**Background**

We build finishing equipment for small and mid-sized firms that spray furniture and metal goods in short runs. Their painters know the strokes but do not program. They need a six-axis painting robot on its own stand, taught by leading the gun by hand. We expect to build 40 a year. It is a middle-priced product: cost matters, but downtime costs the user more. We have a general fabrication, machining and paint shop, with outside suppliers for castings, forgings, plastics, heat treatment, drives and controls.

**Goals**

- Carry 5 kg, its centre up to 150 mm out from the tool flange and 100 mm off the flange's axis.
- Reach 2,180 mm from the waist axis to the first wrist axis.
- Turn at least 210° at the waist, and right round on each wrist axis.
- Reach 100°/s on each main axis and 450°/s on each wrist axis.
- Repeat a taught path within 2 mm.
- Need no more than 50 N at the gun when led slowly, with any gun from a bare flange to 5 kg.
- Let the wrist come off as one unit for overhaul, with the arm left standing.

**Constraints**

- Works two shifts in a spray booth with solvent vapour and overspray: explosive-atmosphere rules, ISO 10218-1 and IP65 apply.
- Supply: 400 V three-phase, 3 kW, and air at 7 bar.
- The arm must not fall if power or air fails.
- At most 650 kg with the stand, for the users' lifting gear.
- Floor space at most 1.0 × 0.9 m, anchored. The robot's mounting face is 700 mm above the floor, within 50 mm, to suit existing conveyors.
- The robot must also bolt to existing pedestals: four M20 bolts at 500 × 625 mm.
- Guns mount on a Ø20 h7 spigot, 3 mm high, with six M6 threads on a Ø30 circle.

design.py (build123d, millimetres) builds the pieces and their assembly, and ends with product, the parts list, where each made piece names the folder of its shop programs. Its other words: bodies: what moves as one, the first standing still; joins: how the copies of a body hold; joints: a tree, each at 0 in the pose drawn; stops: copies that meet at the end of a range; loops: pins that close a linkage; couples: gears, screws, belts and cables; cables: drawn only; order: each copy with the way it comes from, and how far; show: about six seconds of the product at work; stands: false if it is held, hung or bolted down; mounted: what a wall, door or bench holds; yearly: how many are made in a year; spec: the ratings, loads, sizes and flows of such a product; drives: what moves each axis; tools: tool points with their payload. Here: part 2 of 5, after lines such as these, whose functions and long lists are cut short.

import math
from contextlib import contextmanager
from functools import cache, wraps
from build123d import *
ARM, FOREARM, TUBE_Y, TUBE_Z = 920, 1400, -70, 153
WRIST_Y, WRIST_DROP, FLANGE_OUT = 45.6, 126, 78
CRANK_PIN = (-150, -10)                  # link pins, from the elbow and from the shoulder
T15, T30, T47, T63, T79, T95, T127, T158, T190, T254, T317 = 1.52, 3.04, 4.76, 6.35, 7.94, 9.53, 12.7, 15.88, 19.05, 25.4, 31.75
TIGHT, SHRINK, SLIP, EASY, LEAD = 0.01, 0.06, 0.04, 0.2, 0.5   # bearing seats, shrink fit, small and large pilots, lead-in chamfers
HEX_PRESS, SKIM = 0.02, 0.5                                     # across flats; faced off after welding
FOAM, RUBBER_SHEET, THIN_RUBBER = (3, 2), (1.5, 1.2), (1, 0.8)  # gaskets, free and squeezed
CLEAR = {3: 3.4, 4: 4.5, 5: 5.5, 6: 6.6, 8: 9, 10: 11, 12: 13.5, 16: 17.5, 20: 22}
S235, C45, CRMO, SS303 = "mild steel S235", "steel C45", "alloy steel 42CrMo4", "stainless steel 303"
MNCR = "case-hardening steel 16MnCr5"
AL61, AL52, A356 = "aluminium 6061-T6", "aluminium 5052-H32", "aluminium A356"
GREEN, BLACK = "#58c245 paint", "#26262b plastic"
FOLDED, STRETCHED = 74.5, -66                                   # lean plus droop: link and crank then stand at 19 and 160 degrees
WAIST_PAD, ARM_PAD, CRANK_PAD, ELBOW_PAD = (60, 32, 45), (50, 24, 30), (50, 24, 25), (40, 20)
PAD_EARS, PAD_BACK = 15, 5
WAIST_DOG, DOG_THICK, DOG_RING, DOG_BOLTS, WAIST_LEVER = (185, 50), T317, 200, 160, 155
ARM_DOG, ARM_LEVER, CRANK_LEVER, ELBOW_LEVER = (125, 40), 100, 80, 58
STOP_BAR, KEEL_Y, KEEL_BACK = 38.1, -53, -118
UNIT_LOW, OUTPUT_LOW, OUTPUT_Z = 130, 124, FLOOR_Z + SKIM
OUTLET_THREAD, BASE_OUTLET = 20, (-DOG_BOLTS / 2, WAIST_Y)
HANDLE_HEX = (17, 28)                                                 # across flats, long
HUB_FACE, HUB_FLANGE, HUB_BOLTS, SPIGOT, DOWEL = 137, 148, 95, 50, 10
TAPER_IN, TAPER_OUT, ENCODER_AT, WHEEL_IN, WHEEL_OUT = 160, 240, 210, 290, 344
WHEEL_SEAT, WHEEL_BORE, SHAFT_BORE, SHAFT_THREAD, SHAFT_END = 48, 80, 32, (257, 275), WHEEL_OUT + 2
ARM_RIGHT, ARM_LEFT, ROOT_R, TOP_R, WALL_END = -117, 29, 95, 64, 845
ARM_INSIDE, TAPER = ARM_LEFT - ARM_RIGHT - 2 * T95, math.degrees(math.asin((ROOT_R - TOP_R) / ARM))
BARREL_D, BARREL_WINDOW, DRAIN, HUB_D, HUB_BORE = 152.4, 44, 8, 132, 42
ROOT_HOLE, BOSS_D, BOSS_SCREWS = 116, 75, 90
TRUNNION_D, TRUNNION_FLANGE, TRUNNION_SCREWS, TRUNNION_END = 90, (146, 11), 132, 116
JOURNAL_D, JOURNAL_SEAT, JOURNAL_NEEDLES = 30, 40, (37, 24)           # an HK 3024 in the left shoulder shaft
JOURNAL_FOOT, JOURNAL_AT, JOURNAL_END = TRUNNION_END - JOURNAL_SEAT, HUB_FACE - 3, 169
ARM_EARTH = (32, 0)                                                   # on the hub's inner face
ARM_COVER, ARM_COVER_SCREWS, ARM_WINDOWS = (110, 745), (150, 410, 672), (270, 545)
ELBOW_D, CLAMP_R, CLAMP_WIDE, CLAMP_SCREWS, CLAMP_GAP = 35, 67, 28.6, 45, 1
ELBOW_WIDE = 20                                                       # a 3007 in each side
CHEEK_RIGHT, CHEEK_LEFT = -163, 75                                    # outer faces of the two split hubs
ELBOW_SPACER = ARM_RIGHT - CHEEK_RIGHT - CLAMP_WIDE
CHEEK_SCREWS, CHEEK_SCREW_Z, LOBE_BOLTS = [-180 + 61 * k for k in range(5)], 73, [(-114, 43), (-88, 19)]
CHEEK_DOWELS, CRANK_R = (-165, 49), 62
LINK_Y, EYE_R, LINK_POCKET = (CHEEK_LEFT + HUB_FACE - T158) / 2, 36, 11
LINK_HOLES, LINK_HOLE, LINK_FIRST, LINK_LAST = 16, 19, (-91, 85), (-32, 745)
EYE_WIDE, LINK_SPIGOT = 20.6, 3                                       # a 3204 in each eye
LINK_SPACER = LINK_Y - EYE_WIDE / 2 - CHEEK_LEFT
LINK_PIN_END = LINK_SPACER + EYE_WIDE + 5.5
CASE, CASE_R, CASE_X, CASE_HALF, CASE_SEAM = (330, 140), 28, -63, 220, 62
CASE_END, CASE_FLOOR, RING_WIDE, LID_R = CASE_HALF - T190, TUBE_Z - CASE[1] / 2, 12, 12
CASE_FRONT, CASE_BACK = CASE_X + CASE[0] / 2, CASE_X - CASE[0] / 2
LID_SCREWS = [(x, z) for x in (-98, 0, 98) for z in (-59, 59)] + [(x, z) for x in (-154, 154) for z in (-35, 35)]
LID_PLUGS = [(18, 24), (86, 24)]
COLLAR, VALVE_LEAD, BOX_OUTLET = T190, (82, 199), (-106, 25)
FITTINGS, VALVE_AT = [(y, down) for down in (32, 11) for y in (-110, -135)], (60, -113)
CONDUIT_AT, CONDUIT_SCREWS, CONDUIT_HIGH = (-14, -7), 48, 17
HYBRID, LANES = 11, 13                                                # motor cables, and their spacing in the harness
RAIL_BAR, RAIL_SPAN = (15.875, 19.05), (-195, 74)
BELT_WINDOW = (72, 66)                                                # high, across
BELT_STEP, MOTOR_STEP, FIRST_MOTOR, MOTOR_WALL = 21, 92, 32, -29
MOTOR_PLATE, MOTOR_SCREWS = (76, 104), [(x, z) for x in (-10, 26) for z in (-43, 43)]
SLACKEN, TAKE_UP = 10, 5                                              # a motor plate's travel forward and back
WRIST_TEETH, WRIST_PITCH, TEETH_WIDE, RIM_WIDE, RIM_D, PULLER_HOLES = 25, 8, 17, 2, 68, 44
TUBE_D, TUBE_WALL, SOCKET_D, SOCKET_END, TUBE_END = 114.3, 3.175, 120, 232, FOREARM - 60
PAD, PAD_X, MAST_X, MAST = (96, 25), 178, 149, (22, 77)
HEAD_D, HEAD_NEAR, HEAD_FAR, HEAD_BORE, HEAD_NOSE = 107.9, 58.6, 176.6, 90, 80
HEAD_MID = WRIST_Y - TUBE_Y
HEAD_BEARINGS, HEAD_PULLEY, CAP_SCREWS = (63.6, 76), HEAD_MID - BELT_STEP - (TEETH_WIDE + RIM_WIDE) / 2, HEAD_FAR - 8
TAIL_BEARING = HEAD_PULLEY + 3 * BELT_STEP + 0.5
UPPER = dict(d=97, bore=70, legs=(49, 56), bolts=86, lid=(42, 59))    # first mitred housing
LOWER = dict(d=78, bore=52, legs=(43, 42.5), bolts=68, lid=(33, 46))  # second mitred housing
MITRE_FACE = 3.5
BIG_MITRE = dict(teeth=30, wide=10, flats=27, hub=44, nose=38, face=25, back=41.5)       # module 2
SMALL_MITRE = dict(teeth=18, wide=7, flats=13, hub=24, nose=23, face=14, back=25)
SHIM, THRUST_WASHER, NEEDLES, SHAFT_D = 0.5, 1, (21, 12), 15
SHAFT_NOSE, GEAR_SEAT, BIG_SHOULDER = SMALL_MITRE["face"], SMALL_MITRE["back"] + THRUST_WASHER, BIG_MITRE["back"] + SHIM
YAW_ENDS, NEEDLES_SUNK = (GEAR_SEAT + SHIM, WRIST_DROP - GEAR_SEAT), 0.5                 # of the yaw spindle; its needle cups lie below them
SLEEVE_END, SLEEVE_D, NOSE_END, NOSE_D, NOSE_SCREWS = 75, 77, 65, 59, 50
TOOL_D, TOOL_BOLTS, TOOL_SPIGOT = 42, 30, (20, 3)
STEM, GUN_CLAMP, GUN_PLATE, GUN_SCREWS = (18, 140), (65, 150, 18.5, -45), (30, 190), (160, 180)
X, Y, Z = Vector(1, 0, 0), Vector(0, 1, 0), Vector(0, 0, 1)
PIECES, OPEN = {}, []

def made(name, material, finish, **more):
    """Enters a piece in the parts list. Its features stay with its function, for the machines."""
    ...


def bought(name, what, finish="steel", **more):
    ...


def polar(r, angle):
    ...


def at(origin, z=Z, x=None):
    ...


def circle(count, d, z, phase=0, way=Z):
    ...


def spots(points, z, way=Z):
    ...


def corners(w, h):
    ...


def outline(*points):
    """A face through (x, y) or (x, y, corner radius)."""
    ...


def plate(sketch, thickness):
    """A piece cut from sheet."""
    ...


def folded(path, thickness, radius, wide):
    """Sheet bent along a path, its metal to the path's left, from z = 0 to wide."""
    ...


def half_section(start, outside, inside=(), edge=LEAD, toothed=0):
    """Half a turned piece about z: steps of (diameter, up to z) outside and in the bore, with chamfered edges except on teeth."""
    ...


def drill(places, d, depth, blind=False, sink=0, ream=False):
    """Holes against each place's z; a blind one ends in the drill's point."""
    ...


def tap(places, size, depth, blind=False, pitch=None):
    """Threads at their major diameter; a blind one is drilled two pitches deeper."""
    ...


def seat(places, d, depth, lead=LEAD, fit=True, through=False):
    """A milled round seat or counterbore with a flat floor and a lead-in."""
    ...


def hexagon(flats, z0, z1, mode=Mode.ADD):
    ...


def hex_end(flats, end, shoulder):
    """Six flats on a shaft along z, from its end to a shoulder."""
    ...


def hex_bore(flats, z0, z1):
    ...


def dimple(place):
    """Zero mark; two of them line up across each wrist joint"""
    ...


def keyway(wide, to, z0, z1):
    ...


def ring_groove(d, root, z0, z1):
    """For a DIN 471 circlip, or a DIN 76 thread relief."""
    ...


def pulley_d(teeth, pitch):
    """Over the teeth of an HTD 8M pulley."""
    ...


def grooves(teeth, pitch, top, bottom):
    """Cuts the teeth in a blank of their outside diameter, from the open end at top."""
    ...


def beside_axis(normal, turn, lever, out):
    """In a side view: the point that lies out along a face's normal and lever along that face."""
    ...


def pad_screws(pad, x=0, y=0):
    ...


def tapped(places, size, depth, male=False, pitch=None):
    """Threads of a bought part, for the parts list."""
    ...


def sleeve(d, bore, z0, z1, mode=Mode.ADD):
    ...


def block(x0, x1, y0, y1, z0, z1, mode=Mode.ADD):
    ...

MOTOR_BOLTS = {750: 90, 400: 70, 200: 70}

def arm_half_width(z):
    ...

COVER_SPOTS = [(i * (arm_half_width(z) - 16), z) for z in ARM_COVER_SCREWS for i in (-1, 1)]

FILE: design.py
@made("Arm barrel", AL61, GREEN)
def make_arm_barrel():
    """Ties the hub to both sides of the arm; the harness leaves by its window on +x"""
    with BuildPart() as barrel:
        sleeve(BARREL_D, BARREL_D - 2 * T63, 0, ARM_INSIDE)
        seat([at((BARREL_D / 2, 0, ARM_INSIDE / 2), X)], BARREL_WINDOW, 11, lead=0, fit=False, through=True)
        drill([at((-BARREL_D / 2, 0, ARM_INSIDE / 2), -X)], DRAIN, T63)
    return barrel.part


ARM_HUB_IN = -ARM_RIGHT - T95


@made("Arm hub", AL61, GREEN)
def make_arm_hub():
    """Its face and pilot are cut after welding, square with the elbow's seats."""
    with BuildPart() as hub:
        revolve(half_section(ARM_HUB_IN, [(ROOT_HOLE - 0.4, -ARM_RIGHT), (HUB_D, HUB_FACE + 2 * SKIM)], [(HUB_BORE, HUB_FACE + 2 * SKIM)]))
        split(bisect_by=Plane.XY.offset(HUB_FACE), keep=Keep.BOTTOM)
        seat([at((0, 0, HUB_FACE))], SPIGOT, 5)
        drill(circle(8, HUB_BOLTS, HUB_FACE, 22.5), CLEAR[8], HUB_FACE - ARM_HUB_IN)
        drill(circle(2, HUB_BOLTS, HUB_FACE, 90), DOWEL, HUB_FACE - ARM_HUB_IN, ream=True)
        tap(spots([ARM_EARTH], ARM_HUB_IN, -Z), 5, 13, blind=True)
    return hub.part


@made("Arm dog", AL61, GREEN)
def make_arm_dog():
    """Stands out from the hub, opposite the arm, and meets the right cheek's buffers"""
    with BuildPart() as dog:
        with BuildSketch(mode=Mode.PRIVATE) as blank:
            Rectangle(*ARM_DOG, align=(Align.MIN, Align.CENTER))
            Circle(HUB_D / 2, mode=Mode.SUBTRACT)
        plate(blank.sketch, T254)
    return dog.part


@made("Stop bar", AL61, GREEN)
def make_stop_bar():
    """Ends each wall of the arm, and meets an elbow buffer"""
    with BuildPart() as bar:
        block(0, ARM_INSIDE, 0, STOP_BAR, -T158, 0)
    return bar.part


@made("Arm trunnion", AL61, GREEN)
def make_arm_trunnion():
    """The arm's second support: it reaches past the link to the crank, so the link's pull goes straight back into the arm"""
    with BuildPart() as trunnion:
        (flange, thick), floor = TRUNNION_FLANGE, JOURNAL_FOOT - 2
        revolve(half_section(ARM_LEFT - 3.5, [(ROOT_HOLE - EASY / 2, ARM_LEFT), (flange, ARM_LEFT + thick), (TRUNNION_D, TRUNNION_END)],
                             [(0, floor), (20, JOURNAL_FOOT), (JOURNAL_D + TIGHT, TRUNNION_END)]))
        drill(circle(8, TRUNNION_SCREWS, ARM_LEFT + thick, 22.5), CLEAR[6], thick)
        tap([at((0, 0, floor))], 8, 18, blind=True)
    return trunnion.part


@made("Trunnion pin", MNCR, "steel")
def make_trunnion_pin():
    """Goes in through the left shoulder shaft; hardened where the needles run, with a thread for a puller"""
    with BuildPart() as pin:
        revolve(half_section(JOURNAL_FOOT, [(JOURNAL_D - TIGHT, JOURNAL_END)], [(8.5, JOURNAL_END)], 1))
        tap([at((0, 0, JOURNAL_END))], 10, 9)
    return pin.part


@made("Arm cover", AL52, GREEN)
def make_arm_cover():
    with BuildPart() as cover:
        with BuildSketch(mode=Mode.PRIVATE) as blank:
            add(outline(*[(i * (arm_half_width(ARM_COVER[k]) - 7), ARM_COVER[k], 4) for i, k in ((-1, 0), (1, 0), (1, 1), (-1, 1))]))
            with Locations(*COVER_SPOTS):
                Circle(CLEAR[4] / 2, mode=Mode.SUBTRACT)
        plate(blank.sketch, T15)
    return cover.part


@made("Elbow boss", C45, "blackened steel")
def make_elbow_boss():
    """Seat for a 3007; z = 0 is flush with the arm's side."""
    with BuildPart() as boss:
        revolve(half_section(-T95 - 14, [(104, -T95), (BOSS_D, 0)], [(54, -ELBOW_WIDE), (62 - TIGHT, 0)]))
        tap(circle(6, BOSS_SCREWS, -T95), 6, 14)
    return boss.part


@made("Elbow shaft", CRMO, "steel")
def make_elbow_shaft():
    with BuildPart() as shaft:
        revolve(half_section(0, [(ELBOW_D + TIGHT, CHEEK_LEFT - CHEEK_RIGHT)], edge=1))
    return shaft.part


def elbow_bush(long):
    with BuildPart() as bush:
        revolve(half_section(0, [(43, long)], [(ELBOW_D + 0.1, long)]))
    return bush.part


@made("Elbow spacer", C45, "blackened steel")
def make_elbow_spacer():
    return elbow_bush(ELBOW_SPACER)


@made("Elbow sleeve", C45, "blackened steel")
def make_elbow_sleeve():
    """Between the two bearings' inner rings."""
    return elbow_bush(ARM_LEFT - ARM_RIGHT - 2 * ELBOW_WIDE)


def half_disc(side):
    """Half a split hub, with half the shaft's bore."""
    with BuildSketch(mode=Mode.PRIVATE) as half:
        Circle(CLAMP_R)
        Circle(ELBOW_D / 2 + TIGHT / 2, mode=Mode.SUBTRACT)
        with Locations((0, -side * (CLAMP_R - CLAMP_GAP / 2))):
            Rectangle(4 * CLAMP_R, 2 * CLAMP_R, mode=Mode.SUBTRACT)
    return half.sketch


def elbow_cheek_outline(lobe):
    split_line = CLAMP_GAP / 2
    back = ([(-198, CASE_FLOOR), (-198, -58, 48), (-74, -58, 6), (-74, split_line, 7)] if lobe else
            [(-193, CASE_FLOOR), (-193, 35, 30), (-88, 35, 16), (-74, split_line)])
    with BuildSketch(mode=Mode.PRIVATE) as shape:
        add(outline(*back, (CLAMP_R + 2, split_line), (78, 30, 40), (78, CASE_FLOOR)))
        Circle(ELBOW_D / 2 + TIGHT / 2, mode=Mode.SUBTRACT)
    return shape.sketch


CLAMP_SPOTS = [at((i * CLAMP_SCREWS, CLAMP_GAP / 2, CLAMP_WIDE / 2), -Y) for i in (-1, 1)]
PIN_BOSS_R = 28


@made("Right elbow cheek", AL61, GREEN)
def make_right_elbow_cheek():
    with BuildPart() as cheek:
        extrude(elbow_cheek_outline(False), T127)
        extrude(half_disc(1), CLAMP_WIDE)
        seat(spots([(x, CHEEK_SCREW_Z) for x in CHEEK_SCREWS], T127), 11, 5, lead=0, fit=False)
        drill(spots([(x, CHEEK_SCREW_Z) for x in CHEEK_SCREWS], T127), CLEAR[6], T127)
        tap(CLAMP_SPOTS, 10, 22, blind=True)
    return cheek.part


@made("Left elbow cheek", AL61, GREEN)
def make_left_elbow_cheek():
    """Its lobe carries the link's upper pin, and two dowels pass the link's pull on to the box; hub and boss face the arm."""
    with BuildPart() as cheek:
        extrude(elbow_cheek_outline(True), T127)
        extrude(half_disc(1) - Pos(0, CASE_FLOOR - RAIL_BAR[1] - 1) * outline((-50, 0), (50, 0), (50, 20), (-50, 20)), CLAMP_WIDE)
        with Locations(CRANK_PIN):
            Cylinder(PIN_BOSS_R, CLAMP_WIDE, align=(Align.CENTER, Align.CENTER, Align.MIN))
        seat([at((*CRANK_PIN, 0), -Z)], 20, LINK_SPIGOT + 0.5)
        tap([at((*CRANK_PIN, 0), -Z)], 12, CLAMP_WIDE)
        seat(spots([(x, CHEEK_SCREW_Z) for x in CHEEK_SCREWS], 0, -Z), 11, 5, lead=0, fit=False)
        drill(spots([(x, CHEEK_SCREW_Z) for x in CHEEK_SCREWS], 0, -Z), CLEAR[6], T127)
        drill(spots([(x, CHEEK_SCREW_Z) for x in CHEEK_DOWELS], 0, -Z), 8, T127, ream=True)
        tap(spots(LOBE_BOLTS, T127), 8, T127)
        tap(CLAMP_SPOTS, 10, 22, blind=True)
    return cheek.part


CLAMP_GRIP = 26


@made("Clamp cap", AL61, GREEN)
def make_clamp_cap():
    with BuildPart() as cap:
        extrude(half_disc(-1), CLAMP_WIDE)
        mouths = [at((i * CLAMP_SCREWS, -CLAMP_R, CLAMP_WIDE / 2), -Y) for i in (-1, 1)]
        seat(mouths, 18, CLAMP_R - CLAMP_GRIP, lead=0, fit=False)
        drill(mouths, CLEAR[10], CLAMP_R)
    return cap.part


def link_outline():
    """Bowed back from the line between its eyes, to pass the shoulder hub."""
    with BuildSketch(mode=Mode.PRIVATE) as shape:
        add(outline((12, -EYE_R + 4), (10, EYE_R - 6), (-47, 62, 30), (-3, ARM - 75, 60), (22, ARM - 20), (-EYE_R + 1, ARM), (-140, 38, 45), (-12, -EYE_R + 4)))
        with Locations((0, 0), (0, ARM)):
            Circle(EYE_R)
        fillet([v for v in shape.vertices() if sharp(shape, v)], 12)
    return shape.sketch


def sharp(shape, vertex):
    p = Vector(vertex)
    ways = [e.tangent_at(0 if (e @ 0 - p).length < 1e-4 else 1) for e in shape.edges() if min((e @ 0 - p).length, (e @ 1 - p).length) < 1e-4]
    return abs(ways[0].dot(ways[1])) < 0.9999


def link_pocket():
    return outline((-54.5, 62, 10), (-13.5, ARM - 140, 10), (-45.5, ARM - 140, 10), (-131, 62, 10))


LINK_SPOTS = [tuple(a + (b - a) * k / (LINK_HOLES - 1) for a, b in zip(LINK_FIRST, LINK_LAST)) for k in range(LINK_HOLES)]
LINK_BOLT = LINK_SPOTS.pop(-3)


@made("Link", AL61, GREEN)
def make_link():
    with BuildPart() as link:
        extrude(link_outline(), T317)
        for z in (0, T317 - LINK_POCKET):
            extrude(Pos(0, 0, z) * link_pocket(), LINK_POCKET, mode=Mode.SUBTRACT)
        seat(spots(LINK_SPOTS, T317 - LINK_POCKET), LINK_HOLE, T317 - 2 * LINK_POCKET, lead=0, fit=False, through=True)
        drill(spots([LINK_BOLT], T317 - LINK_POCKET), CLEAR[8], T317 - 2 * LINK_POCKET)  # under the bolt's two washers
        seat([at((0, 0, 0), -Z), at((0, ARM, T317))], 47 - TIGHT, (T317 + EYE_WIDE) / 2)  # from opposite sides, so the two shoulders hold the link both ways
        seat(spots([(0, 0), (0, ARM)], T317), 40, T317, lead=0, fit=False, through=True)
    return link.part


@made("Link pin", CRMO, "steel")
def make_link_pin():
    with BuildPart() as pin:
        revolve(half_section(-LINK_SPIGOT, [(20 - SLIP / 2, LINK_SPACER + EYE_WIDE), (27, LINK_PIN_END)], [(12.5, LINK_PIN_END)]))
    return pin.part


@made("Link spacer", C45, "blackened steel")
def make_link_spacer():
    with BuildPart() as spacer:
        revolve(half_section(0, [(44, LINK_SPACER - 1), (28, LINK_SPACER)], [(20.1, LINK_SPACER)]))
    return spacer.part


# ================================================================ drive box and forearm
def case_half(wide):
    """A U on y = 0, open downward, from z = 0."""
    w, h = CASE[0] / 2, CASE[1] / 2
    folded([(w, 0), (w, h), (-w, h), (-w, 0)], T47, CASE_R - T47, wide)


def case_outline(inset):
    return outline(*[(x, y, CASE_R - inset) for x, y in corners(CASE[0] - 2 * inset, CASE[1] - 2 * inset)])


VALVE_SCREWS = [(0, -18), (0, 18)]


@made("Box top", AL52, GREEN)
def make_box_top():
    """From the hood's seam at z = 0 to the right lid."""
    with BuildPart() as half:
        case_half(CASE_SEAM + CASE_END)
        block(100, 200, -1, BELT_WINDOW[0] / 2, CASE_SEAM - TUBE_Y - BELT_WINDOW[1] / 2, CASE_SEAM - TUBE_Y + BELT_WINDOW[1] / 2, Mode.SUBTRACT)
        drill([at((VALVE_AT[0] + x - CASE_X, CASE[1] / 2, CASE_SEAM - VALVE_AT[1] - y), Y) for x, y in VALVE_SCREWS], CLEAR[5], T47)
        drill([at((VALVE_AT[0] - CASE_X, CASE[1] / 2, CASE_SEAM - VALVE_AT[1]), Y)], 8, T47)  # valve lead
    return half.part


@made("Box bottom", AL52, GREEN)
def make_box_bottom():
    """From the right lid at z = 0 to the hood's seam."""
    with BuildPart() as half:
        case_half(CASE_SEAM + CASE_END)
        block(100, 200, -1, BELT_WINDOW[0] / 2, CASE_END + TUBE_Y - BELT_WINDOW[1] / 2, CASE_END + TUBE_Y + BELT_WINDOW[1] / 2, Mode.SUBTRACT)
        conduit, outlet = (at((x - CASE_X, CASE[1] / 2, CASE_END + y), Y, X) for x, y in (CONDUIT_AT, BOX_OUTLET))
        extrude(conduit * outline(*[(x, y, 4) for x, y in corners(2 * LANES + 6, 2 * LANES + 2)]), T47, dir=-Y, mode=Mode.SUBTRACT)
        drill([conduit * p for p in circle(2, CONDUIT_SCREWS, 0)], CLEAR[5], T47)
        tap([outlet], OUTLET_THREAD, T47, pitch=1.5)
        tap([at((-CASE[0] / 2, down, CASE_END + y), -X) for y, down in FITTINGS], 10, T47, pitch=1)
    return half.part


HOOD_WIDE, HOOD_PLAY, HOOD_SCREWS = CASE_END - CASE_SEAM - FOAM[1], 0.25, (22, 5.5)


@made("Hood half", AL52, GREEN)
def make_hood_half():
    with BuildPart() as half:
        case_half(HOOD_WIDE)
        drill([at((i * CASE[0] / 2, *HOOD_SCREWS), X * i) for i in (-1, 1)], CLEAR[4], T47)
    return half.part


@made("Box ring", AL52, GREEN)
def make_box_ring():
    """Takes the lid's screws"""
    with BuildPart() as ring:
        plate(case_outline(T47) - case_outline(T47 + RING_WIDE), T95)
        tap(spots(LID_SCREWS, T95), 4, T95)
    return ring.part


COLLAR_OUT = 13
COLLAR_SPOTS = [at((i * (CASE[0] / 2 - T47 - HOOD_PLAY), j * HOOD_SCREWS[0], COLLAR - COLLAR_OUT + FOAM[1] + HOOD_SCREWS[1]), X * i) for i in (-1, 1) for j in (-1, 1)]


@made("Hood collar", AL52, GREEN)
def make_hood_collar():
    """Stands out of the box, for the hood to slide on"""
    with BuildPart() as ring:
        plate(case_outline(T47) - case_outline(T47 + RING_WIDE), COLLAR)
        extrude(Pos(0, 0, COLLAR) * (case_outline(0) - case_outline(T47 + HOOD_PLAY)), -COLLAR_OUT, dir=Z, mode=Mode.SUBTRACT)
        tap(COLLAR_SPOTS, 4, RING_WIDE)
    return ring.part


@made("Hood gasket", "foam", "black rubber")
def make_hood_gasket():
    """Closed-cell, on the collar; the hood's screws stand across it and so set the squeeze."""
    with BuildPart() as gasket:
        plate(case_outline(0) - case_outline(T47), FOAM[0])
    return gasket.part


@made("Lid gasket", "rubber NBR", "black rubber")
def make_lid_gasket():
    with BuildPart() as gasket:
        with BuildSketch(mode=Mode.PRIVATE) as blank:
            add(case_outline(0) - case_outline(T47 + RING_WIDE))
            with Locations(*LID_SCREWS):
                Circle(CLEAR[4] / 2, mode=Mode.SUBTRACT)
        plate(blank.sketch, RUBBER_SHEET[0])
    return gasket.part


LID_POCKET, LID_SEAT = T190 - 4, 8.5


def lid_body():
    extrude(case_outline(0), T190)
    fillet([e for e in edges() if e.center().Z > T190 - 0.01], LID_R)
    extrude(case_outline(18), LID_POCKET, mode=Mode.SUBTRACT)


@made("Box lid", AL61, GREEN)
def make_box_lid():
    with BuildPart() as lid:
        lid_body()
        seat(spots(LID_SCREWS, T190), 8, T190 - LID_SEAT - 4, lead=0, fit=False)
        drill(spots(LID_SCREWS, T190), CLEAR[4], T190)
        tap(spots(LID_PLUGS, T190), 4, T190 - LID_POCKET)
    return lid.part


@made("Hood end", AL61, GREEN)
def make_hood_end():
    with BuildPart() as end:
        lid_body()
    return end.part


MOTOR_X = [FIRST_MOTOR - MOTOR_STEP * k for k in range(3)]


@made("Motor wall", AL52, GREEN)
def make_motor_wall():
    with BuildPart() as wall:
        with BuildSketch(mode=Mode.PRIVATE) as blank:
            add(case_outline(T47))
            for x, d in zip(MOTOR_X, (71, 64, 64)):
                with Locations((x - CASE_X + (SLACKEN - TAKE_UP) / 2, 0)):
                    RectangleRounded(d + SLACKEN + TAKE_UP, 72, 10, mode=Mode.SUBTRACT)
            with Locations((VALVE_LEAD[0] - CASE_X, VALVE_LEAD[1] - TUBE_Z)):
                Circle(6, mode=Mode.SUBTRACT)
        plate(blank.sketch, T95)
        tap(spots([(x - CASE_X + u, v) for x in MOTOR_X for u, v in MOTOR_SCREWS], T95), 5, T95)
    return wall.part


@made("Front doubler", AL52, GREEN)
def make_front_doubler():
    """Spreads the forearm's load over the box's front"""
    with BuildPart() as doubler:
        high, near = CASE[1] / 2 - CASE_R, BELT_WINDOW[1] / 2
        plate(outline((near, -high), (near + 70, -high), (near + 70, high), (near, high)), T95)
    return doubler.part


MOTOR_JACKS = [at((-MOTOR_PLATE[0] / 2, z, T79 / 2), -X) for _, z in MOTOR_SCREWS[:2]]


@made("Motor plate", AL61, "aluminium")
def make_motor_plate():
    """Slotted along the belt; two jack screws in its back edge push off the rear pair of clamp screws"""
    with BuildPart() as mount:
        with BuildSketch(mode=Mode.PRIVATE) as blank:
            RectangleRounded(*MOTOR_PLATE, 4)
            with Locations(*[(x - (SLACKEN - TAKE_UP) / 2, z) for x, z in MOTOR_SCREWS]):
                SlotCenterToCenter(SLACKEN + TAKE_UP, 5.8, mode=Mode.SUBTRACT)
        plate(blank.sketch, T79)
        g = GEARHEADS[200]
        seat([at((0, 0, 0), -Z)], g["pilot"][0] + SLIP, g["pilot"][1] + 0.5)
        drill([at((0, 0, T79))], g["collar"][0] + 2, T79)
        drill(circle(4, g["bolts"][1], T79, 45), CLEAR[5], T79, sink=11.2)
        tap(MOTOR_JACKS, 4, 17)
    return mount.part


@made("Motor spacer", AL61, "aluminium")
def make_motor_spacer():
    with BuildPart() as spacer:
        revolve(half_section(0, [(14, BELT_STEP)], [(CLEAR[5], BELT_STEP)]))
    return spacer.part


@made("Box rail", AL61, GREEN)
def make_box_rail():
    with BuildPart() as rail:
        block(*RAIL_SPAN, -RAIL_BAR[0] / 2, RAIL_BAR[0] / 2, -RAIL_BAR[1] / 2, RAIL_BAR[1] / 2)
        tap([at((x, RAIL_BAR[0] / 2, CHEEK_SCREW_Z - CASE_FLOOR + RAIL_BAR[1] / 2), Y) for x in CHEEK_SCREWS], 6, RAIL_BAR[0])
        drill([at((x, RAIL_BAR[0] / 2, CHEEK_SCREW_Z - CASE_FLOOR + RAIL_BAR[1] / 2), Y) for x in CHEEK_DOWELS], 8, RAIL_BAR[0], ream=True)
    return rail.part


# In the forearm's side view: where the arm's front and back face at the two stops, and which way round they get there
ELBOW_STOPS = ((FOLDED + TAPER, 1), (180 + STRETCHED - TAPER, -1))
ELBOW_PADS = [at(beside_axis(normal, turn, ELBOW_LEVER, TOP_R + ELBOW_PAD[1]) + Z * (T254 / 2), -Vector(*polar(1, normal))) for normal, turn in ELBOW_STOPS]


@made("Box keel", AL61, GREEN)
def make_box_keel():
    """Under the motor wall; its two slanted faces carry the elbow's buffers"""
    with BuildPart() as keel:
        (a, b), (c, d) = ([tuple(beside_axis(normal, turn, ELBOW_LEVER + t, TOP_R + ELBOW_PAD[1]))[:2] for t in (-20, 18)] for normal, turn in ELBOW_STOPS)
        shape = outline((KEEL_BACK, CASE_FLOOR), d, c, (c[0] + 20, a[1], 10), a, b, (b[0], TUBE_Z), (KEEL_BACK, TUBE_Z))
        plate(shape - Pos(CASE_X, TUBE_Z) * case_outline(0), T254)
        tap(ELBOW_PADS[:1], 8, 17)
        tap(ELBOW_PADS[1:], 8, 14, blind=True)
    return keel.part


@made("Valve gasket", "rubber NBR", "black rubber")
def make_valve_gasket():
    with BuildPart() as gasket:
        with BuildSketch(mode=Mode.PRIVATE) as blank:
            add(outline(*[(22 + x, y, 2) for x, y in corners(72, 52)]))
            Circle(4, mode=Mode.SUBTRACT)
            with Locations(*VALVE_SCREWS):
                Circle(CLEAR[5] / 2, mode=Mode.SUBTRACT)
        plate(blank.sketch, RUBBER_SHEET[0])
    return gasket.part


SOCKET_START = CASE_FRONT - 8


@made("Tube socket", AL61, GREEN)
def make_tube_socket():
    """Coped to the box's rounded front, so that its weld has no gap to bridge."""
    with BuildPart() as socket:
        revolve(half_section(SOCKET_START, [(SOCKET_D, SOCKET_END), (HEAD_D, SOCKET_END + 20)], [(100, SOCKET_END + 20)]))
        extrude(Plane.ZY * Pos(CASE_X, 0) * case_outline(0), SOCKET_D, both=True, mode=Mode.SUBTRACT)
    return socket.part


@made("Forearm tube", AL61, GREEN)
def make_forearm_tube():
    with BuildPart() as tube:
        with BuildSketch():
            Circle(TUBE_D / 2)
            Circle(TUBE_D / 2 - TUBE_WALL, mode=Mode.SUBTRACT)
        extrude(amount=TUBE_END - SOCKET_END)
    return tube.part

@made("Mast pad", AL52, GREEN, threads=tapped([at((MAST_X - PAD_X, 0, T127))], 8, T127))
def make_mast_pad():
    with BuildPart() as pad:
        with BuildSketch(mode=Mode.PRIVATE) as blank:
            RectangleRounded(*PAD, 4)
        plate(blank.sketch, T127)
        tap([at((MAST_X - PAD_X, 0, T127))], 8, T127)
    return pad.part


@made("Hose mast", AL61, "aluminium", threads=tapped([at((0, 0, -2))], 8, 10, male=True))
def make_hose_mast():
    with BuildPart() as mast:
        revolve(half_section(-12, [(8, 0), MAST]))
        OPEN[-1].update(thread=dict(d=8, pitch=1.25, start=-12, end=-1.1))
        ring_groove(8, 6, -2, 0)
        tap([at((0, 0, MAST[1]))], 8, 14, blind=True)
    return mast.part


WRIST_OVER = pulley_d(WRIST_TEETH, WRIST_PITCH)


@made("Drive pulley", C45, "blackened steel")
def make_drive_pulley():
    """HTD 8M, 25 teeth, its rim away from the gearhead"""
    with BuildPart() as pulley:
        top = 10 + TEETH_WIDE
        revolve(half_section(10, [(WRIST_OVER, top), (RIM_D, top + RIM_WIDE)], [(16.02, top + RIM_WIDE)], 0.4, WRIST_OVER))
        grooves(WRIST_TEETH, WRIST_PITCH, 10, top)
        keyway(5, 10.3, 10, top + RIM_WIDE)
    return pulley.part


@made("Drive flange", S235, "blackened steel")
def make_drive_flange():
    """Guides the belt on the drive pulley's open side; the pulley's screw clamps it to the gearhead's shoulder"""
    shaft, key, _ = GEARHEADS[200]["shaft"]
    with BuildPart() as flange:
        with BuildSketch(mode=Mode.PRIVATE) as blank:
            Circle(RIM_D / 2)
            Circle((shaft + EASY) / 2, mode=Mode.SUBTRACT)
            Rectangle((shaft + key) / 2, key + 2 * EASY, align=(Align.MIN, Align.CENTER), mode=Mode.SUBTRACT)
        plate(blank.sketch, T15)
    return flange.part


# ================================================================ wrist
def pulley_rim(k):
    return HEAD_PULLEY + k * BELT_STEP - 1


def head_pulley(k, hub, bore):
    """HTD 8M, 25 teeth, its rim toward the wrist"""
    rim = pulley_rim(k)
    top = rim + RIM_WIDE + TEETH_WIDE
    steps = ([(hub[0], rim)] if hub else []) + [(RIM_D, rim + RIM_WIDE), (WRIST_OVER, top)]
    revolve(half_section(hub[1] if hub else rim, steps, bore[:-1] + [(bore[-1], top)], 0.4, WRIST_OVER))
    grooves(WRIST_TEETH, WRIST_PITCH, top, rim + RIM_WIDE)
    return rim, top


SPINDLE_END, SPINDLE_BOLTS, PITCH_GRIP = HEAD_BEARINGS[1] + 10, 41, 11
MIDDLE_END = HEAD_PULLEY + 2 * BELT_STEP - 3


@made("Pitch pulley", AL61, "aluminium")
def make_pitch_pulley():
    """Screwed to the spindle's end, where it clamps the two 6810 bearings."""
    with BuildPart() as pulley:
        _, top = head_pulley(0, (55, HEAD_BEARINGS[1] + 7), [(50 + SLIP, SPINDLE_END), 31])
        seat(circle(8, SPINDLE_BOLTS, top), 7.6, top - SPINDLE_END - PITCH_GRIP, lead=0, fit=False)
        drill(circle(8, SPINDLE_BOLTS, top), CLEAR[4], top - SPINDLE_END)
    return pulley.part


def hex_pulley(k, flats):
    """Pressed cold on its shaft's hexagon, up to a shoulder; a puller takes it off by the two tapped holes."""
    with BuildPart() as pulley:
        rim, top = head_pulley(k, None, [flats])
        hex_bore(flats, rim, top)
        tap(circle(2, PULLER_HOLES, top, 90), 5, top - rim)
    return pulley.part


@made("Yaw pulley", AL61, "aluminium")
def make_yaw_pulley():
    return hex_pulley(1, BIG_MITRE["flats"])


@made("Roll pulley", AL61, "aluminium")
def make_roll_pulley():
    return hex_pulley(2, SMALL_MITRE["flats"])


@made("Roll flange", S235, "blackened steel")
def make_roll_flange():
    """Guides the last belt on the cap's side, screwed to the roll pulley's puller holes"""
    with BuildPart() as flange:
        with BuildSketch(mode=Mode.PRIVATE) as blank:
            Circle(RIM_D / 2)
            Circle(SHAFT_D / 2 + 1, mode=Mode.SUBTRACT)
            with PolarLocations(PULLER_HOLES / 2, 2, 90):
                Circle(CLEAR[5] / 2, mode=Mode.SUBTRACT)
        plate(blank.sketch, T15)
    return flange.part


CAP_SPOTS = [at((*polar(HEAD_D / 2, a), CAP_SCREWS), Vector(*polar(1, a))) for a in (60, 180, 300)]


@made("Wrist head", A356, GREEN)
def make_wrist_head():
    """A tee: the fourth axis along z, the nose that enters the tube along +x."""
    with BuildPart() as head:
        with BuildSketch(Plane.XY.offset(HEAD_NEAR)):
            Circle(HEAD_D / 2)
        extrude(amount=HEAD_FAR - HEAD_NEAR)
        with BuildSketch(Plane.YZ):
            with Locations((0, HEAD_MID)):
                Circle(HEAD_D / 2 - 0.05)
        extrude(amount=HEAD_NOSE)
        with BuildSketch(Plane.YZ.offset(20)):
            with Locations((0, HEAD_MID)):
                RectangleRounded(*BELT_WINDOW, 7)
        extrude(amount=HEAD_NOSE, mode=Mode.SUBTRACT)
        far, near, floor = at((0, 0, HEAD_FAR)), at((0, 0, HEAD_NEAR), -Z), HEAD_BEARINGS[1] + 6
        sleeve(HEAD_BORE - 4, 0, floor, HEAD_FAR, Mode.SUBTRACT)  # cored
        seat([far], HEAD_BORE, 16)
        seat([at((0, 0, floor))], 65 - TIGHT, floor - HEAD_BEARINGS[1], lead=0)
        seat([near], 65 - TIGHT, HEAD_BEARINGS[0] + 7 - HEAD_NEAR)
        seat([near], 60, HEAD_BEARINGS[1] - HEAD_NEAR, lead=0, fit=False, through=True)
        drill(CAP_SPOTS, CLEAR[4], 10, sink=9)
        dimple(at((-HEAD_D / 2, 0, HEAD_NEAR + 4), -X))
    return head.part


CAP_GROOVE = (HEAD_FAR - 13.8, HEAD_FAR - 11.15)  # for an O-ring 86 x 2, inboard of the screws


@made("Head cap", AL61, GREEN)
def make_head_cap():
    """Carries the inner shaft's tail in a 6001; two pin-spanner holes and a plug, in whose place a screw pushes the cap off."""
    with BuildPart() as cap:
        top = HEAD_FAR + 4
        revolve(half_section(TAIL_BEARING, [(33, TAIL_BEARING + 2), (40, HEAD_FAR - 15), (HEAD_BORE - SLIP, HEAD_FAR), (HEAD_D, top)], [(28 - TIGHT, TAIL_BEARING + 8), (22, top - 14), (0, top)]))
        ring_groove(HEAD_BORE, HEAD_BORE - 3.2, *CAP_GROOVE)
        tap([at((0, 0, top))], 10, 14)
        drill(circle(2, 34, top, 90), 6, 5, blind=True)
        tap([p * Pos(0, 0, (HEAD_BORE - SLIP - HEAD_D) / 2) for p in CAP_SPOTS], 4, 9, blind=True)
    return cap.part


LID_PLANE = at(Vector(-1, 0, -1).normalized() * MITRE_FACE, (-1, 0, -1), Y)


def lid_spots(size):
    return [(size["lid"][0] * math.cos(math.radians(a)), size["lid"][1] * math.sin(math.radians(a))) for a in range(0, 360, 60)]


def leg_face(size, k):
    return at((size["legs"][0], 0, 0), X, Z) if k == 0 else at((0, 0, size["legs"][1]), Z, X)


def mitred_housing(size, mark):
    """Two barrels, along +x and +z, mitred; the outer corner is cut off for the lid."""
    with BuildPart() as housing:
        for k, normal in ((0, (1, 0, -1)), (1, (-1, 0, 1))):
            barrel = Solid.make_cylinder(size["d"] / 2, 2 * size["d"], Plane(leg_face(size, k) * Pos(0, 0, -2 * size["d"])))
            add(barrel.split(Plane((0, 0, 0), z_dir=normal), Keep.TOP))
        split(bisect_by=Plane(LID_PLANE), keep=Keep.BOTTOM)
        for k in (0, 1):
            seat([leg_face(size, k)], size["bore"] + k * 0.1, size["legs"][k] + 6)
            tap([leg_face(size, k) * p for p in circle(8, size["bolts"], 0, 22.5)], 4, 7, blind=True)
        tap([LID_PLANE * p for p in spots(lid_spots(size), 0)], 3, 6, blind=True)
        dimple(mark)
    return housing.part


def mitre_lid(size, gasket=False):
    with BuildPart() as lid:
        with BuildSketch(mode=Mode.PRIVATE) as blank:
            Ellipse(size["d"] / 2 - 0.5, size["d"] / math.sqrt(2) - MITRE_FACE - 0.5)
            with Locations(*lid_spots(size)):
                Circle(CLEAR[3] / 2, mode=Mode.SUBTRACT)
            if gasket:
                Ellipse(size["lid"][0] - 5, size["lid"][1] - 5, mode=Mode.SUBTRACT)
        plate(blank.sketch, THIN_RUBBER[0] if gasket else T30)
    return lid.part


@made("Upper housing", A356, GREEN)
def make_upper_housing():
    return mitred_housing(UPPER, at((UPPER["legs"][0] - 4, -UPPER["d"] / 2, 0), -Y))


@made("Lower housing", A356, GREEN)
def make_lower_housing():
    return mitred_housing(LOWER, at((0, LOWER["d"] / 2, LOWER["legs"][1] - 4), Y))


@made("Upper lid", AL52, GREEN)
def make_upper_lid():
    return mitre_lid(UPPER)


@made("Lower lid", AL52, GREEN)
def make_lower_lid():
    return mitre_lid(LOWER)


@made("Upper gasket", "rubber NBR", "black rubber")
def make_upper_gasket():
    return mitre_lid(UPPER, gasket=True)


@made("Lower gasket", "rubber NBR", "black rubber")
def make_lower_gasket():
    return mitre_lid(LOWER, gasket=True)


MIDDLE_BEARING, FLANGE_T = BIG_SHOULDER + 3, 4
BIG_HEX, SMALL_HEX = BIG_MITRE["flats"] + HEX_PRESS, SMALL_MITRE["flats"] + HEX_PRESS


@made("Pitch spindle", C45, "steel")
def make_pitch_spindle():
    """Fourth axis: runs in two 6810 and holds the middle shaft's 6906."""
    with BuildPart() as spindle:
        face = UPPER["legs"][0]
        revolve(half_section(MIDDLE_BEARING, [(UPPER["bore"] - SLIP, face), (UPPER["d"], face + FLANGE_T), (55, HEAD_BEARINGS[0]), (50 + TIGHT, SPINDLE_END)],
                             [(47 - TIGHT, MIDDLE_BEARING + 9), (40, MIDDLE_BEARING + 12), (31, SPINDLE_END)]))
        drill(circle(8, UPPER["bolts"], face + FLANGE_T, 22.5), CLEAR[4], FLANGE_T)
        tap(circle(8, SPINDLE_BOLTS, SPINDLE_END), 4, 10, blind=True)
    return spindle.part


def needle_seats(start, end, sunk=0):
    """The bore of a hollow shaft with an HK 1512 in each end."""
    d, deep = NEEDLES[0], NEEDLES[1] + sunk
    return [(d - 2 * TIGHT, start + deep), (17, end - deep), (d - 2 * TIGHT, end)]


@made("Middle shaft", CRMO, "steel")
def make_middle_shaft():
    """Drives the fifth axis"""
    with BuildPart() as shaft:
        revolve(half_section(GEAR_SEAT, [(30, BIG_SHOULDER), (35, MIDDLE_BEARING), (30 + TIGHT, MIDDLE_END)], needle_seats(GEAR_SEAT, MIDDLE_END)))
        hex_end(BIG_HEX, GEAR_SEAT, BIG_SHOULDER)
        hex_end(BIG_HEX, MIDDLE_END, pulley_rim(1))
    return shaft.part


@made("Inner shaft", MNCR, "steel")
def make_inner_shaft():
    """Drives the sixth axis; hardened between its hexagons, where the needles run"""
    with BuildPart() as shaft:
        revolve(half_section(SHAFT_NOSE, [(SHAFT_D, TAIL_BEARING), (12 + TIGHT, TAIL_BEARING + 8)]))
        hex_end(SMALL_HEX, SHAFT_NOSE, SMALL_MITRE["back"])
        hex_end(SMALL_HEX, TAIL_BEARING + 8, pulley_rim(2))
    return shaft.part


YAW_BEARINGS, ROLL_BEARINGS = (46, 63.5), (29, 53.5)


@made("Yaw sleeve", AL61, GREEN)
def make_yaw_sleeve():
    """Two 6808 and a lip seal."""
    with BuildPart() as housing:
        face = UPPER["legs"][1]
        revolve(half_section(YAW_BEARINGS[0], [(UPPER["bore"] + 0.1 - SLIP, face), (UPPER["d"], face + FLANGE_T), (SLEEVE_D, SLEEVE_END)],
                             [(52 - TIGHT, YAW_BEARINGS[0] + 7), (48, YAW_BEARINGS[1]), (52 - TIGHT, SLEEVE_END)]))
        drill(circle(8, UPPER["bolts"], face + FLANGE_T, 22.5), CLEAR[4], FLANGE_T)
        dimple(at((-SLEEVE_D / 2, 0, SLEEVE_END - 4), -X))
    return housing.part


@made("Yaw spindle", C45, "steel")
def make_yaw_spindle():
    """Fifth axis, hollow for the drop shaft, whose thrust its end faces take."""
    with BuildPart() as spindle:
        face, (start, end) = WRIST_DROP - LOWER["legs"][1], YAW_ENDS
        revolve(half_section(start, [(30, BIG_SHOULDER), (40 + TIGHT, YAW_BEARINGS[1] + 7), (45, SLEEVE_END + 0.5), (55, face - FLANGE_T), (LOWER["d"], face),
                                         (LOWER["bore"] + 0.1 - SLIP, face + 5), (30, end)], needle_seats(start, end, NEEDLES_SUNK)))
        ring_groove(40, 37.5, YAW_BEARINGS[0] - 1.85, YAW_BEARINGS[0])
        hex_end(BIG_HEX, start, BIG_SHOULDER)
        drill(circle(8, LOWER["bolts"], face - FLANGE_T, 22.5, -Z), CLEAR[4], FLANGE_T)
    return spindle.part


@made("Drop shaft", MNCR, "steel")
def make_drop_shaft():
    """Carries the sixth axis's drive from the upper housing to the lower; hardened between its hexagons"""
    with BuildPart() as shaft:
        revolve(half_section(SHAFT_NOSE, [(SHAFT_D, WRIST_DROP - SHAFT_NOSE)]))
        hex_end(SMALL_HEX, SHAFT_NOSE, SMALL_MITRE["back"])
        hex_end(SMALL_HEX, WRIST_DROP - SHAFT_NOSE, WRIST_DROP - SMALL_MITRE["back"])
    return shaft.part


@made("Roll nose", AL61, GREEN)
def make_roll_nose():
    """A 6004 beside the gear, a 6804 and a lip seal."""
    with BuildPart() as nose:
        face = LOWER["legs"][0]
        revolve(half_section(ROLL_BEARINGS[0], [(LOWER["bore"] - SLIP, face), (LOWER["d"], face + FLANGE_T), (NOSE_D, NOSE_END)],
                             [(42 - TIGHT, ROLL_BEARINGS[0] + 12), (28, ROLL_BEARINGS[1]), (32 - TIGHT, NOSE_END)]))
        drill(circle(8, LOWER["bolts"], face + FLANGE_T, 22.5), CLEAR[4], FLANGE_T)
        tap(circle(8, NOSE_SCREWS, NOSE_END), 3, 6, blind=True)
        dimple(at((NOSE_D / 2, 0, NOSE_END - 4), X))
    return nose.part


@made("Seal cover", AL52, GREEN)
def make_seal_cover():
    with BuildPart() as cover:
        with BuildSketch(mode=Mode.PRIVATE) as blank:
            Circle(NOSE_D / 2)
            Circle(13, mode=Mode.SUBTRACT)
            with PolarLocations(NOSE_SCREWS / 2, 8):
                Circle(CLEAR[3] / 2, mode=Mode.SUBTRACT)
        plate(blank.sketch, T30)
    return cover.part


@made("Tool flange", SS303, "stainless steel")
def make_tool_flange():
    """Face 42, spigot 20 h7 x 3, six M6 on 30."""
    with BuildPart() as flange:
        shoulder = SMALL_MITRE["back"] + SHIM
        revolve(half_section(SHAFT_NOSE, [(SHAFT_D, shoulder), (20 + TIGHT, ROLL_BEARINGS[1] + 7), (22, FLANGE_OUT - 7), (TOOL_D, FLANGE_OUT), (TOOL_SPIGOT[0] - 0.01, FLANGE_OUT + TOOL_SPIGOT[1])]))
        ring_groove(20, 19, ROLL_BEARINGS[0] - 1.3, ROLL_BEARINGS[0])
        hex_end(SMALL_HEX, SHAFT_NOSE, shoulder)
        tap(circle(6, TOOL_BOLTS, FLANGE_OUT, 30), 6, 7)
        dimple(at((TOOL_D / 2, 0, FLANGE_OUT - 3.5), X))
    return flange.part


# ================================================================ gun holder: z along the sixth axis from the flange's face, x up
@made("Gun stem", SS303, "stainless steel")
def make_gun_stem():
    with BuildPart() as stem:
        revolve(half_section(0, [(TOOL_D, 10), (STEM[0] - SLIP, STEM[1])], [(TOOL_SPIGOT[0] + 0.03, TOOL_SPIGOT[1] + 1), (0, STEM[1])]))
        drill(circle(6, TOOL_BOLTS, 10, 30), CLEAR[6], 10)
    return stem.part


CLAMP_SET, CLAMP_FEET, CLAMP_HALF = (82, 126), (80, 105), 12.7
BLOCK_HOLE, BLOCK_HOLES = 14, [at((-24, -CLAMP_HALF, (GUN_CLAMP[0] + GUN_CLAMP[1]) / 2 + 22.5 * k), -Y, X) for k in (-1, 0, 1)]


@made("Gun block", AL61, "aluminium")
def make_gun_block():
    with BuildPart() as clamp:
        z0, z1, top, bottom = GUN_CLAMP
        block(bottom, top, -CLAMP_HALF, CLAMP_HALF, z0, z1)
        drill([at((0, 0, z1))], STEM[0], z1 - z0, ream=True)
        drill(BLOCK_HOLES, BLOCK_HOLE, 2 * CLAMP_HALF, ream=True)
        tap([at((top, 0, z), X) for z in CLAMP_SET], 8, top - STEM[0] / 2 + 1)
        tap([at((bottom, 0, z), -X) for z in CLAMP_FEET], 5, 10, blind=True)
    return clamp.part


@made("Handle spigot", SS303, "stainless steel")
def make_handle_spigot():
    """Pressed into the block's far side. The teaching handle's socket goes over its hexagon, and the catch drops into its groove"""
    with BuildPart() as spigot:
        flats, long = HANDLE_HEX
        revolve(half_section(-18, [(BLOCK_HOLE + 0.05, 0), (22, 4), (19, 4 + long)], edge=1))
        ring_groove(19, 14, long - 7, long - 2)
        hex_end(flats - 0.1, 4 + long, 4)
    return spigot.part


@made("Gun plate", AL61, "aluminium")
def make_gun_plate():
    with BuildPart() as carrier:
        with BuildSketch(mode=Mode.PRIVATE) as blank:
            add(outline((GUN_PLATE[0], -20, 6), (GUN_PLATE[1], -20, 6), (GUN_PLATE[1], 20, 6), (GUN_PLATE[0], 20, 6)))
            with Locations(*[(z, 0) for z in CLAMP_FEET + GUN_SCREWS]):
                Circle(CLEAR[5] / 2, mode=Mode.SUBTRACT)
        plate(blank.sketch, T47)
    return carrier.part


# ================================================================ standard parts
SOCKET_HEAD = {4: (7, 3), 5: (8.5, 4), 6: (10, 5), 8: (13, 6), 10: (16, 8), 12: (18, 10), 16: (24, 14)}   # head, key
BUTTON_HEAD = {3: (5.7, 1.65, 2), 4: (7.6, 2.2, 2.5), 5: (9.5, 2.75, 3), 6: (10.5, 3.3, 4), 8: (14, 4.4, 5)}   # head, height, key
SUNK_HEAD = {4: 2.5, 5: 3, 6: 4, 8: 5}                                                          # key
HEX_HEAD = {4: (7, 2.8), 8: (13, 5.3), 12: (18, 7.5), 20: (30, 12.5)}                                        # flats, height
WASHERS = {5: (5.3, 10, 1), 8: (8.4, 16, 1.6), 12: (13, 24, 2.5), 20: (21, 37, 3)}
KINDS = {"ISO4762": "Cap screw", "ISO7380": "Button screw", "ISO10642": "Sunk screw", "ISO4017": "Bolt", "ISO4026": "Set screw", "ROD": "Stud"}


def spin(*profile):
    revolve(Plane.XZ * outline(*profile))


@cache
def screw(standard, d, long):
    @bought(f"{KINDS[standard]} M{d}x{long}", f"{standard} M{d}x{long}", "blackened steel" if d > 16 else "zinc steel")
    def make():
        with BuildPart() as part:
            r, tip = d / 2, min(0.12 * d, 0.6)
            shank = [(0, -long), (r - tip, -long), (r, tip - long)]
            if standard == "ISO4762":
                head, key = SOCKET_HEAD[d]
                spin(*shank, (r, 0), (head / 2, 0), (head / 2, 0.9 * d), (head / 2 - 0.1 * d, d), (0, d))
                hexagon(key, 0.45 * d, d, Mode.SUBTRACT)
            elif standard == "ISO7380":
                head, high, key = BUTTON_HEAD[d]
                spin(*shank, (r, 0), (head / 2, 0), (head / 2, 0.15 * high), (0.41 * head, 0.62 * high), (0.63 * key, high), (0, high))
                hexagon(key, 0.3 * high, high, Mode.SUBTRACT)
            elif standard == "ISO10642":
                spin(*shank, (r, -0.62 * d), (1.12 * d, 0), (0, 0))
                hexagon(SUNK_HEAD[d], -0.45 * d, 0, Mode.SUBTRACT)
            else:
                spin(*shank, (r, 0), (0, 0))
                if standard == "ISO4017":
                    hexagon(HEX_HEAD[d][0], 0, HEX_HEAD[d][1])
                if standard == "ISO4026":
                    hexagon(r, -0.4 * d, 0, Mode.SUBTRACT)
        return part.part
    return make


def plain_ring(name, what, finish, d, bore, high, edge=0.0, **more):
    @bought(name, what, finish, **more)
    def make():
        with BuildPart() as ring:
            revolve(half_section(0, [(d, high)], [(bore, high)], edge))
        return ring.part
    return make


@cache
def washer(d):
    return plain_ring(f"Washer M{d}", f"ISO7089 M{d}", "blackened steel" if d > 16 else "zinc steel", WASHERS[d][1], WASHERS[d][0], WASHERS[d][2])


BEARINGS = {3007: (ELBOW_D, 62, ELBOW_WIDE), 3204: (20, 47, EYE_WIDE), 6001: (12, 28, 8), 6004: (20, 42, 12), 6804: (20, 32, 7), 6808: (40, 52, 7), 6810: (50, 65, 7), 6906: (30, 47, 9), 32010: (50, 80, 20)}
LISTED, DOUBLE_ROW = (6001, 6004, 6804), (3007, 3204)


def tapered_ring(name, what, d, wide, play):
    """The rollers' large ends lie at z = 0."""
    @bought(name, what)
    def make():
        with BuildPart() as ring:
            spin((d / 2, 0, 0.6), (35 + play, 0), (30.5 + play, wide), (d / 2, wide, 0.6))
        return ring.part
    return make


@cache
def bearing(number):
    bore, d, wide = BEARINGS[number]
    what = f"BEARING {number}" if number in LISTED else f"tapered roller bearing {number} X, {bore} x {d} x {wide}" if number > 9999 else f"ball bearing {number}-2RS, {bore} x {d} x {wide}"
    what += ", double-row angular contact" * (number in DOUBLE_ROW)
    if number > 9999:
        return tapered_ring(f"Cone {number}", what, bore, wide, 0), tapered_ring(f"Cup {number}", what, d, wide, 0.03)
    race = bore + (0.32 if number in LISTED else 0.45) * (d - bore)
    play = SLIP if number in DOUBLE_ROW else 0.04 * (d - bore)
    return (plain_ring(f"Inner ring {number}", what, "steel", race, bore, wide, 0.3),
            plain_ring(f"Outer ring {number}", what, "steel", d, race + play, wide, 0.3))


@cache
def lip_seal(shaft, d, wide):
    @bought(f"Lip seal {shaft}", f"radial shaft seal {shaft} x {d} x {wide}, FKM", "black rubber", material="rubber FKM")
    def make():
        with BuildPart() as seal:
            spin((shaft / 2, 0.3 * wide), (shaft / 2 + 1, 0), (d / 2, 0), (d / 2, wide), (shaft / 2 + 1.5, wide))
        return seal.part
    return make


@cache
def circlip(shaft, root, thick, d):
    @bought(f"Circlip {shaft}", f"circlip DIN 471 {shaft} x {thick}", "blackened steel", material="spring steel", flexible=True)
    def make():
        with BuildPart() as clip:
            sleeve(d, root, 0, thick)
            block(-d, 0, -1.5, 1.5, 0, thick, Mode.SUBTRACT)
        return clip.part
    return make


@cache
def dowel(d, long):
    return plain_ring(f"Dowel {d}x{long}", f"ISO2338 {d}x{long}", "steel", d, 0, long, 0.5)


@cache
def nut(d):
    @bought(f"Nut M{d}", f"ISO4032 M{d}", "blackened steel" if d > 16 else "zinc steel")
    def make():
        with BuildPart() as part:
            flats, high = {8: (13, 6.8), 20: (30, 18)}[d]
            hexagon(flats, 0, high)
            sleeve(d, 0, 0, high, Mode.SUBTRACT)
        return part.part
    return make


@bought("Lock nut M5", "ISO7040 M5", "zinc steel")
def make_lock_nut():
    with BuildPart() as nut:
        hexagon(8, 0, 4.7)
        spin((0, 4.7), (3.75, 4.7), (3.75, 5.6), (3.2, 6.2), (0, 6.2))
        sleeve(5, 0, 0, 6.2, Mode.SUBTRACT)
    return nut.part


@bought("Cap O-ring", "ORING 86x2", "black rubber", material="rubber FKM")
def make_cap_ring():
    """Stretched 1% on its groove."""
    with BuildPart() as ring:
        Torus((HEAD_BORE - 3.2) / 2 + 1, 1)
    return ring.part


@bought("Shaft nut", "self-locking shaft nut GUK M50 x 1.5, 70 x 13", threads=tapped([at((0, 0, 13))], 50, 13, pitch=1.5))
def make_shaft_nut():
    with BuildPart() as nut:
        revolve(half_section(0, [(60, 1), (70, 13)], [(50, 13)]))
        with PolarLocations(35, 4):
            Box(5, 6, 30, mode=Mode.SUBTRACT)
    return nut.part


@bought("Wheel clamp", f"self-centring keyless locking assembly {WHEEL_SEAT} x {WHEEL_BORE} x 46, 1900 N m", grams=1000)
def make_wheel_clamp():
    with BuildPart() as clamp:
        revolve(half_section(WHEEL_IN, [(WHEEL_BORE + 2 * TIGHT, WHEEL_IN + 46)], [(WHEEL_SEAT - 2 * TIGHT, WHEEL_IN + 46)]))
        with BuildSketch(Plane.XY.offset(WHEEL_IN + 46)):
            with PolarLocations((WHEEL_SEAT + WHEEL_BORE) / 4, 8):
                Circle(6.5)
                RegularPolygon(3, 6, major_radius=False, mode=Mode.SUBTRACT)
        extrude(amount=8)
    return clamp.part


make_needle_bearing = plain_ring("Needle bearing", "drawn-cup needle bearing HK 1512, 15 x 21 x 12", "steel", NEEDLES[0], SHAFT_D + SLIP, NEEDLES[1], 0.3, grams=11)
make_trunnion_bearing = plain_ring("Trunnion bearing", "sealed drawn-cup needle bearing HK 3024-2RS, 30 x 37 x 24", "steel", JOURNAL_NEEDLES[0], JOURNAL_D + SLIP, JOURNAL_NEEDLES[1], 0.3, grams=50)
# Thrust washers and shims are picked in steps of 0.05, to set each pair of mitre gears to 0.03 of backlash
make_thrust_washer = plain_ring("Thrust washer", "thrust washer 15 x 26 x 1, steel-backed bronze with PTFE", "bronze", 26, SHAFT_D + 0.2, THRUST_WASHER - 0.03, grams=3)
make_small_shim = plain_ring("Shim 15", "shim ring DIN 988 15 x 21 x 0.5", "steel", 21, SHAFT_D + 0.1, SHIM)
make_big_shim = plain_ring("Shim 30", "shim ring DIN 988 30 x 42 x 0.5", "steel", 42, 30.1, SHIM)
# Picked or stacked from 0.1 to 1 thick, to leave the drop shaft 0.03 to 0.08 of end play; the big mitre's bore centres it
make_play_shim = plain_ring("Shim 19", "shim ring DIN 988 19 x 26 x 0.5", "steel", 26, 19.1, SHIM)


def pad_buffer(name, pad, joules):
    @bought(name, f"end stop buffer {pad[0]} x {pad[1]} x {pad[2]}, polyurethane 95 Shore A on a steel back, {joules} J", "black rubber", grams=round(0.004 * math.prod(pad), -1))
    def make():
        with BuildPart() as buffer:
            long, wide, high = pad
            block(-long / 2 - PAD_EARS, long / 2 + PAD_EARS, -wide / 2, wide / 2, 0, PAD_BACK)
            with BuildSketch(Plane.XY.offset(PAD_BACK)):
                RectangleRounded(long, wide - 1, 3)
            extrude(amount=high - PAD_BACK)
            drill(spots(pad_screws(pad), PAD_BACK), CLEAR[6], PAD_BACK)
        return buffer.part
    return make


make_waist_buffer, make_arm_buffer = pad_buffer("Waist buffer", WAIST_PAD, 290), pad_buffer("Arm buffer", ARM_PAD, 125)
make_crank_buffer = pad_buffer("Crank buffer", CRANK_PAD, 100)


@bought("Elbow buffer", "end stop buffer 40 x 20, polyurethane 95 Shore A on a steel disc with M8 stud, 90 J", "black rubber", grams=60, threads=tapped([at((0, 0, 0))], 8, 12, male=True))
def make_elbow_buffer():
    with BuildPart() as buffer:
        d, high = ELBOW_PAD
        spin((0, -12), (4, -12), (4, 0), (d / 2, 0), (d / 2, high, 2), (0, high))
    return buffer.part


# ================================================================ bought units
def keyed_shaft(d, key, z0, z1, start):
    sleeve(d, 0, z0, z1)
    block(0, d / 2 + 0.38 * key, -key / 2, key / 2, start, z1 - 2)


def keyed_bore(d, key, z0, z1):
    sleeve(d + 0.02, 0, z0, z1, Mode.SUBTRACT)
    block(0, d / 2 + 0.46 * key, -key / 2, key / 2, z0, z1, Mode.SUBTRACT)


MOTORS = {750: dict(square=80, pilot=70, shaft=(19, 6, 35), long=136, screw=6, flange=8, grams=(2500, 900), nm=2.4, brake=4, head=750, plug=36),
          400: dict(square=60, pilot=50, shaft=(14, 5, 30), long=144, screw=5, flange=7, grams=(1450, 450), nm=1.27, brake=2, head=200, plug=50),
          200: dict(square=60, pilot=50, shaft=(14, 5, 30), long=116, screw=5, flange=7, grams=(1100, 300), nm=0.64, brake=1.3, head=200, plug=50)}


@cache
def servo(watts):
    """Flange face on z = 0, shaft along +z, one plug for power, brake and resolver on +x at the tail; on the small motors it is angled toward the shaft."""
    m = MOTORS[watts]
    what, half, (d, key, out) = f"brushless AC servo motor 400 V {watts} W, 3000 rpm, with resolver, PTC thermal protector and 24 V brake of {m['brake']} N m", m["square"] / 2, m["shaft"]

    @bought(f"Motor {watts} W", what, "black paint", grams=m["grams"][0])
    def make_case():
        with BuildPart() as case:
            with BuildSketch():
                RectangleRounded(2 * half, 2 * half, 4)
            extrude(amount=-m["flange"])
            with BuildSketch(Plane.XY.offset(-m["flange"])):
                Rectangle(2 * half, 2 * half)
                chamfer(vertices(), 0.68 * half)
            extrude(amount=m["flange"] + 26 - m["long"])
            sleeve(1.5 * half, 0, -m["long"], 26 - m["long"])
            block(0, m["plug"], -11, 11, 1 - m["long"], 23 - m["long"])
            sleeve(m["pilot"], 0, 0, 3)
            sleeve(d + 0.06, 0, 12 - m["long"], 3, Mode.SUBTRACT)
            sleeve(1.1 * half + 1, 0, 49 - m["long"], -15, Mode.SUBTRACT)
            drill(circle(4, MOTOR_BOLTS[watts], 0, 45), CLEAR[m["screw"]], m["flange"] - 0.5)
        return case.part

    @bought(f"Rotor {watts} W", what, grams=m["grams"][1])
    def make_rotor():
        with BuildPart() as rotor:
            keyed_shaft(d, key, 13 - m["long"], out, 10)
            sleeve(1.1 * half, 0, 49.1 - m["long"], -15.1)
        return rotor.part
    return make_case, make_rotor


GEARHEADS = {750: dict(ratio=50, d=115, long=120, pilot=(90, 4), bolts=(8, 120, 0), collar=(40, 30), shaft=(32, 10, 88), tip=12, radial=6.6, grams=(5700, 2300, 240)),
             200: dict(ratio=32, d=60, long=84, pilot=(52, 3), bolts=(5, 62, 45), collar=(20, 10), shaft=(16, 5, 28.5), tip=5, radial=2.8, grams=(950, 350, 100))}


@cache
def gearhead(watts):
    """Output face on z = 0, shaft along +z; the motor goes on its back."""
    g, m = GEARHEADS[watts], MOTORS[watts]
    what = f"planetary gearbox size {g['d']}, {g['ratio']}:1, backlash 5 arc minutes, output in tapered roller bearings for {g['radial']} kN of belt pull"
    back, name = -g["long"], f"Gearhead {g['d']}"
    (size, bolts, phase), (d, key, out), middle = g["bolts"], g["shaft"], m["shaft"][2] + 8 - g["long"]
    front, rear = circle(4, bolts, 0, phase), circle(4, MOTOR_BOLTS[watts], back, 45, -Z)

    @bought(f"{name} case", what, "blackened steel", grams=g["grams"][0], threads=tapped(front, size, 2 * size) + tapped(rear, m["screw"], 12))
    def make_case():
        with BuildPart() as case:
            sleeve(g["d"], 0, back + 14, -2.5 * size)
            with BuildSketch():
                RectangleRounded(g["d"] + 1, g["d"] + 1, 20, 45) if watts == 750 else Circle(35)
            extrude(amount=-2.5 * size - 3)
            with BuildSketch(Plane.XY.offset(back)):
                RectangleRounded(m["square"] + 2, m["square"] + 2, 6)
            extrude(amount=14)
            sleeve(g["pilot"][0], 0, 0, g["pilot"][1])
            sleeve(g["collar"][0] + 0.06, 0, back, g["pilot"][1], Mode.SUBTRACT)
            sleeve(0.6 * g["d"] + 0.06, 0, middle - 6.1, -2 * size - 6, Mode.SUBTRACT)
            sleeve(m["shaft"][0] + 12.06, 0, back, middle, Mode.SUBTRACT)
            sleeve(m["pilot"] + SLIP, 0, back, back + 3.5, Mode.SUBTRACT)
            tap(front, size, 2 * size, blind=True)
            tap(rear, m["screw"], 12, blind=True)
        return case.part

    @bought(f"{name} output", what, grams=g["grams"][1], threads=tapped([at((0, 0, out))], g["tip"], 2.4 * g["tip"]))
    def make_output():
        with BuildPart() as output:
            keyed_shaft(d, key, 0, out, g["collar"][1] + 2)
            sleeve(g["collar"][0], 0, middle + 0.1, g["collar"][1])
            sleeve(0.6 * g["d"], 0, middle + 0.1, -2 * size - 6.1)
            tap([at((0, 0, out))], g["tip"], 2.4 * g["tip"], blind=True)
        return output.part

    @bought(f"{name} input", what, grams=g["grams"][2])
    def make_input():
        with BuildPart() as hub:
            sleeve(m["shaft"][0] + 12, 0, back + 5, middle)
            sleeve(0.5 * g["d"] + 2, 0, middle - 6, middle)
            keyed_bore(*m["shaft"][:2], back, back + m["shaft"][2] + 1)
        return hub.part
    return make_case, make_output, make_input


WAIST_UNIT, WAIST_RATIO = "hollow cycloidal reducer 295 x 100 bore, 150:1, with main bearings and lip seal", 150
DOG_SCREWS = circle(8, DOG_BOLTS, OUTPUT_LOW, 22.5, -Z)
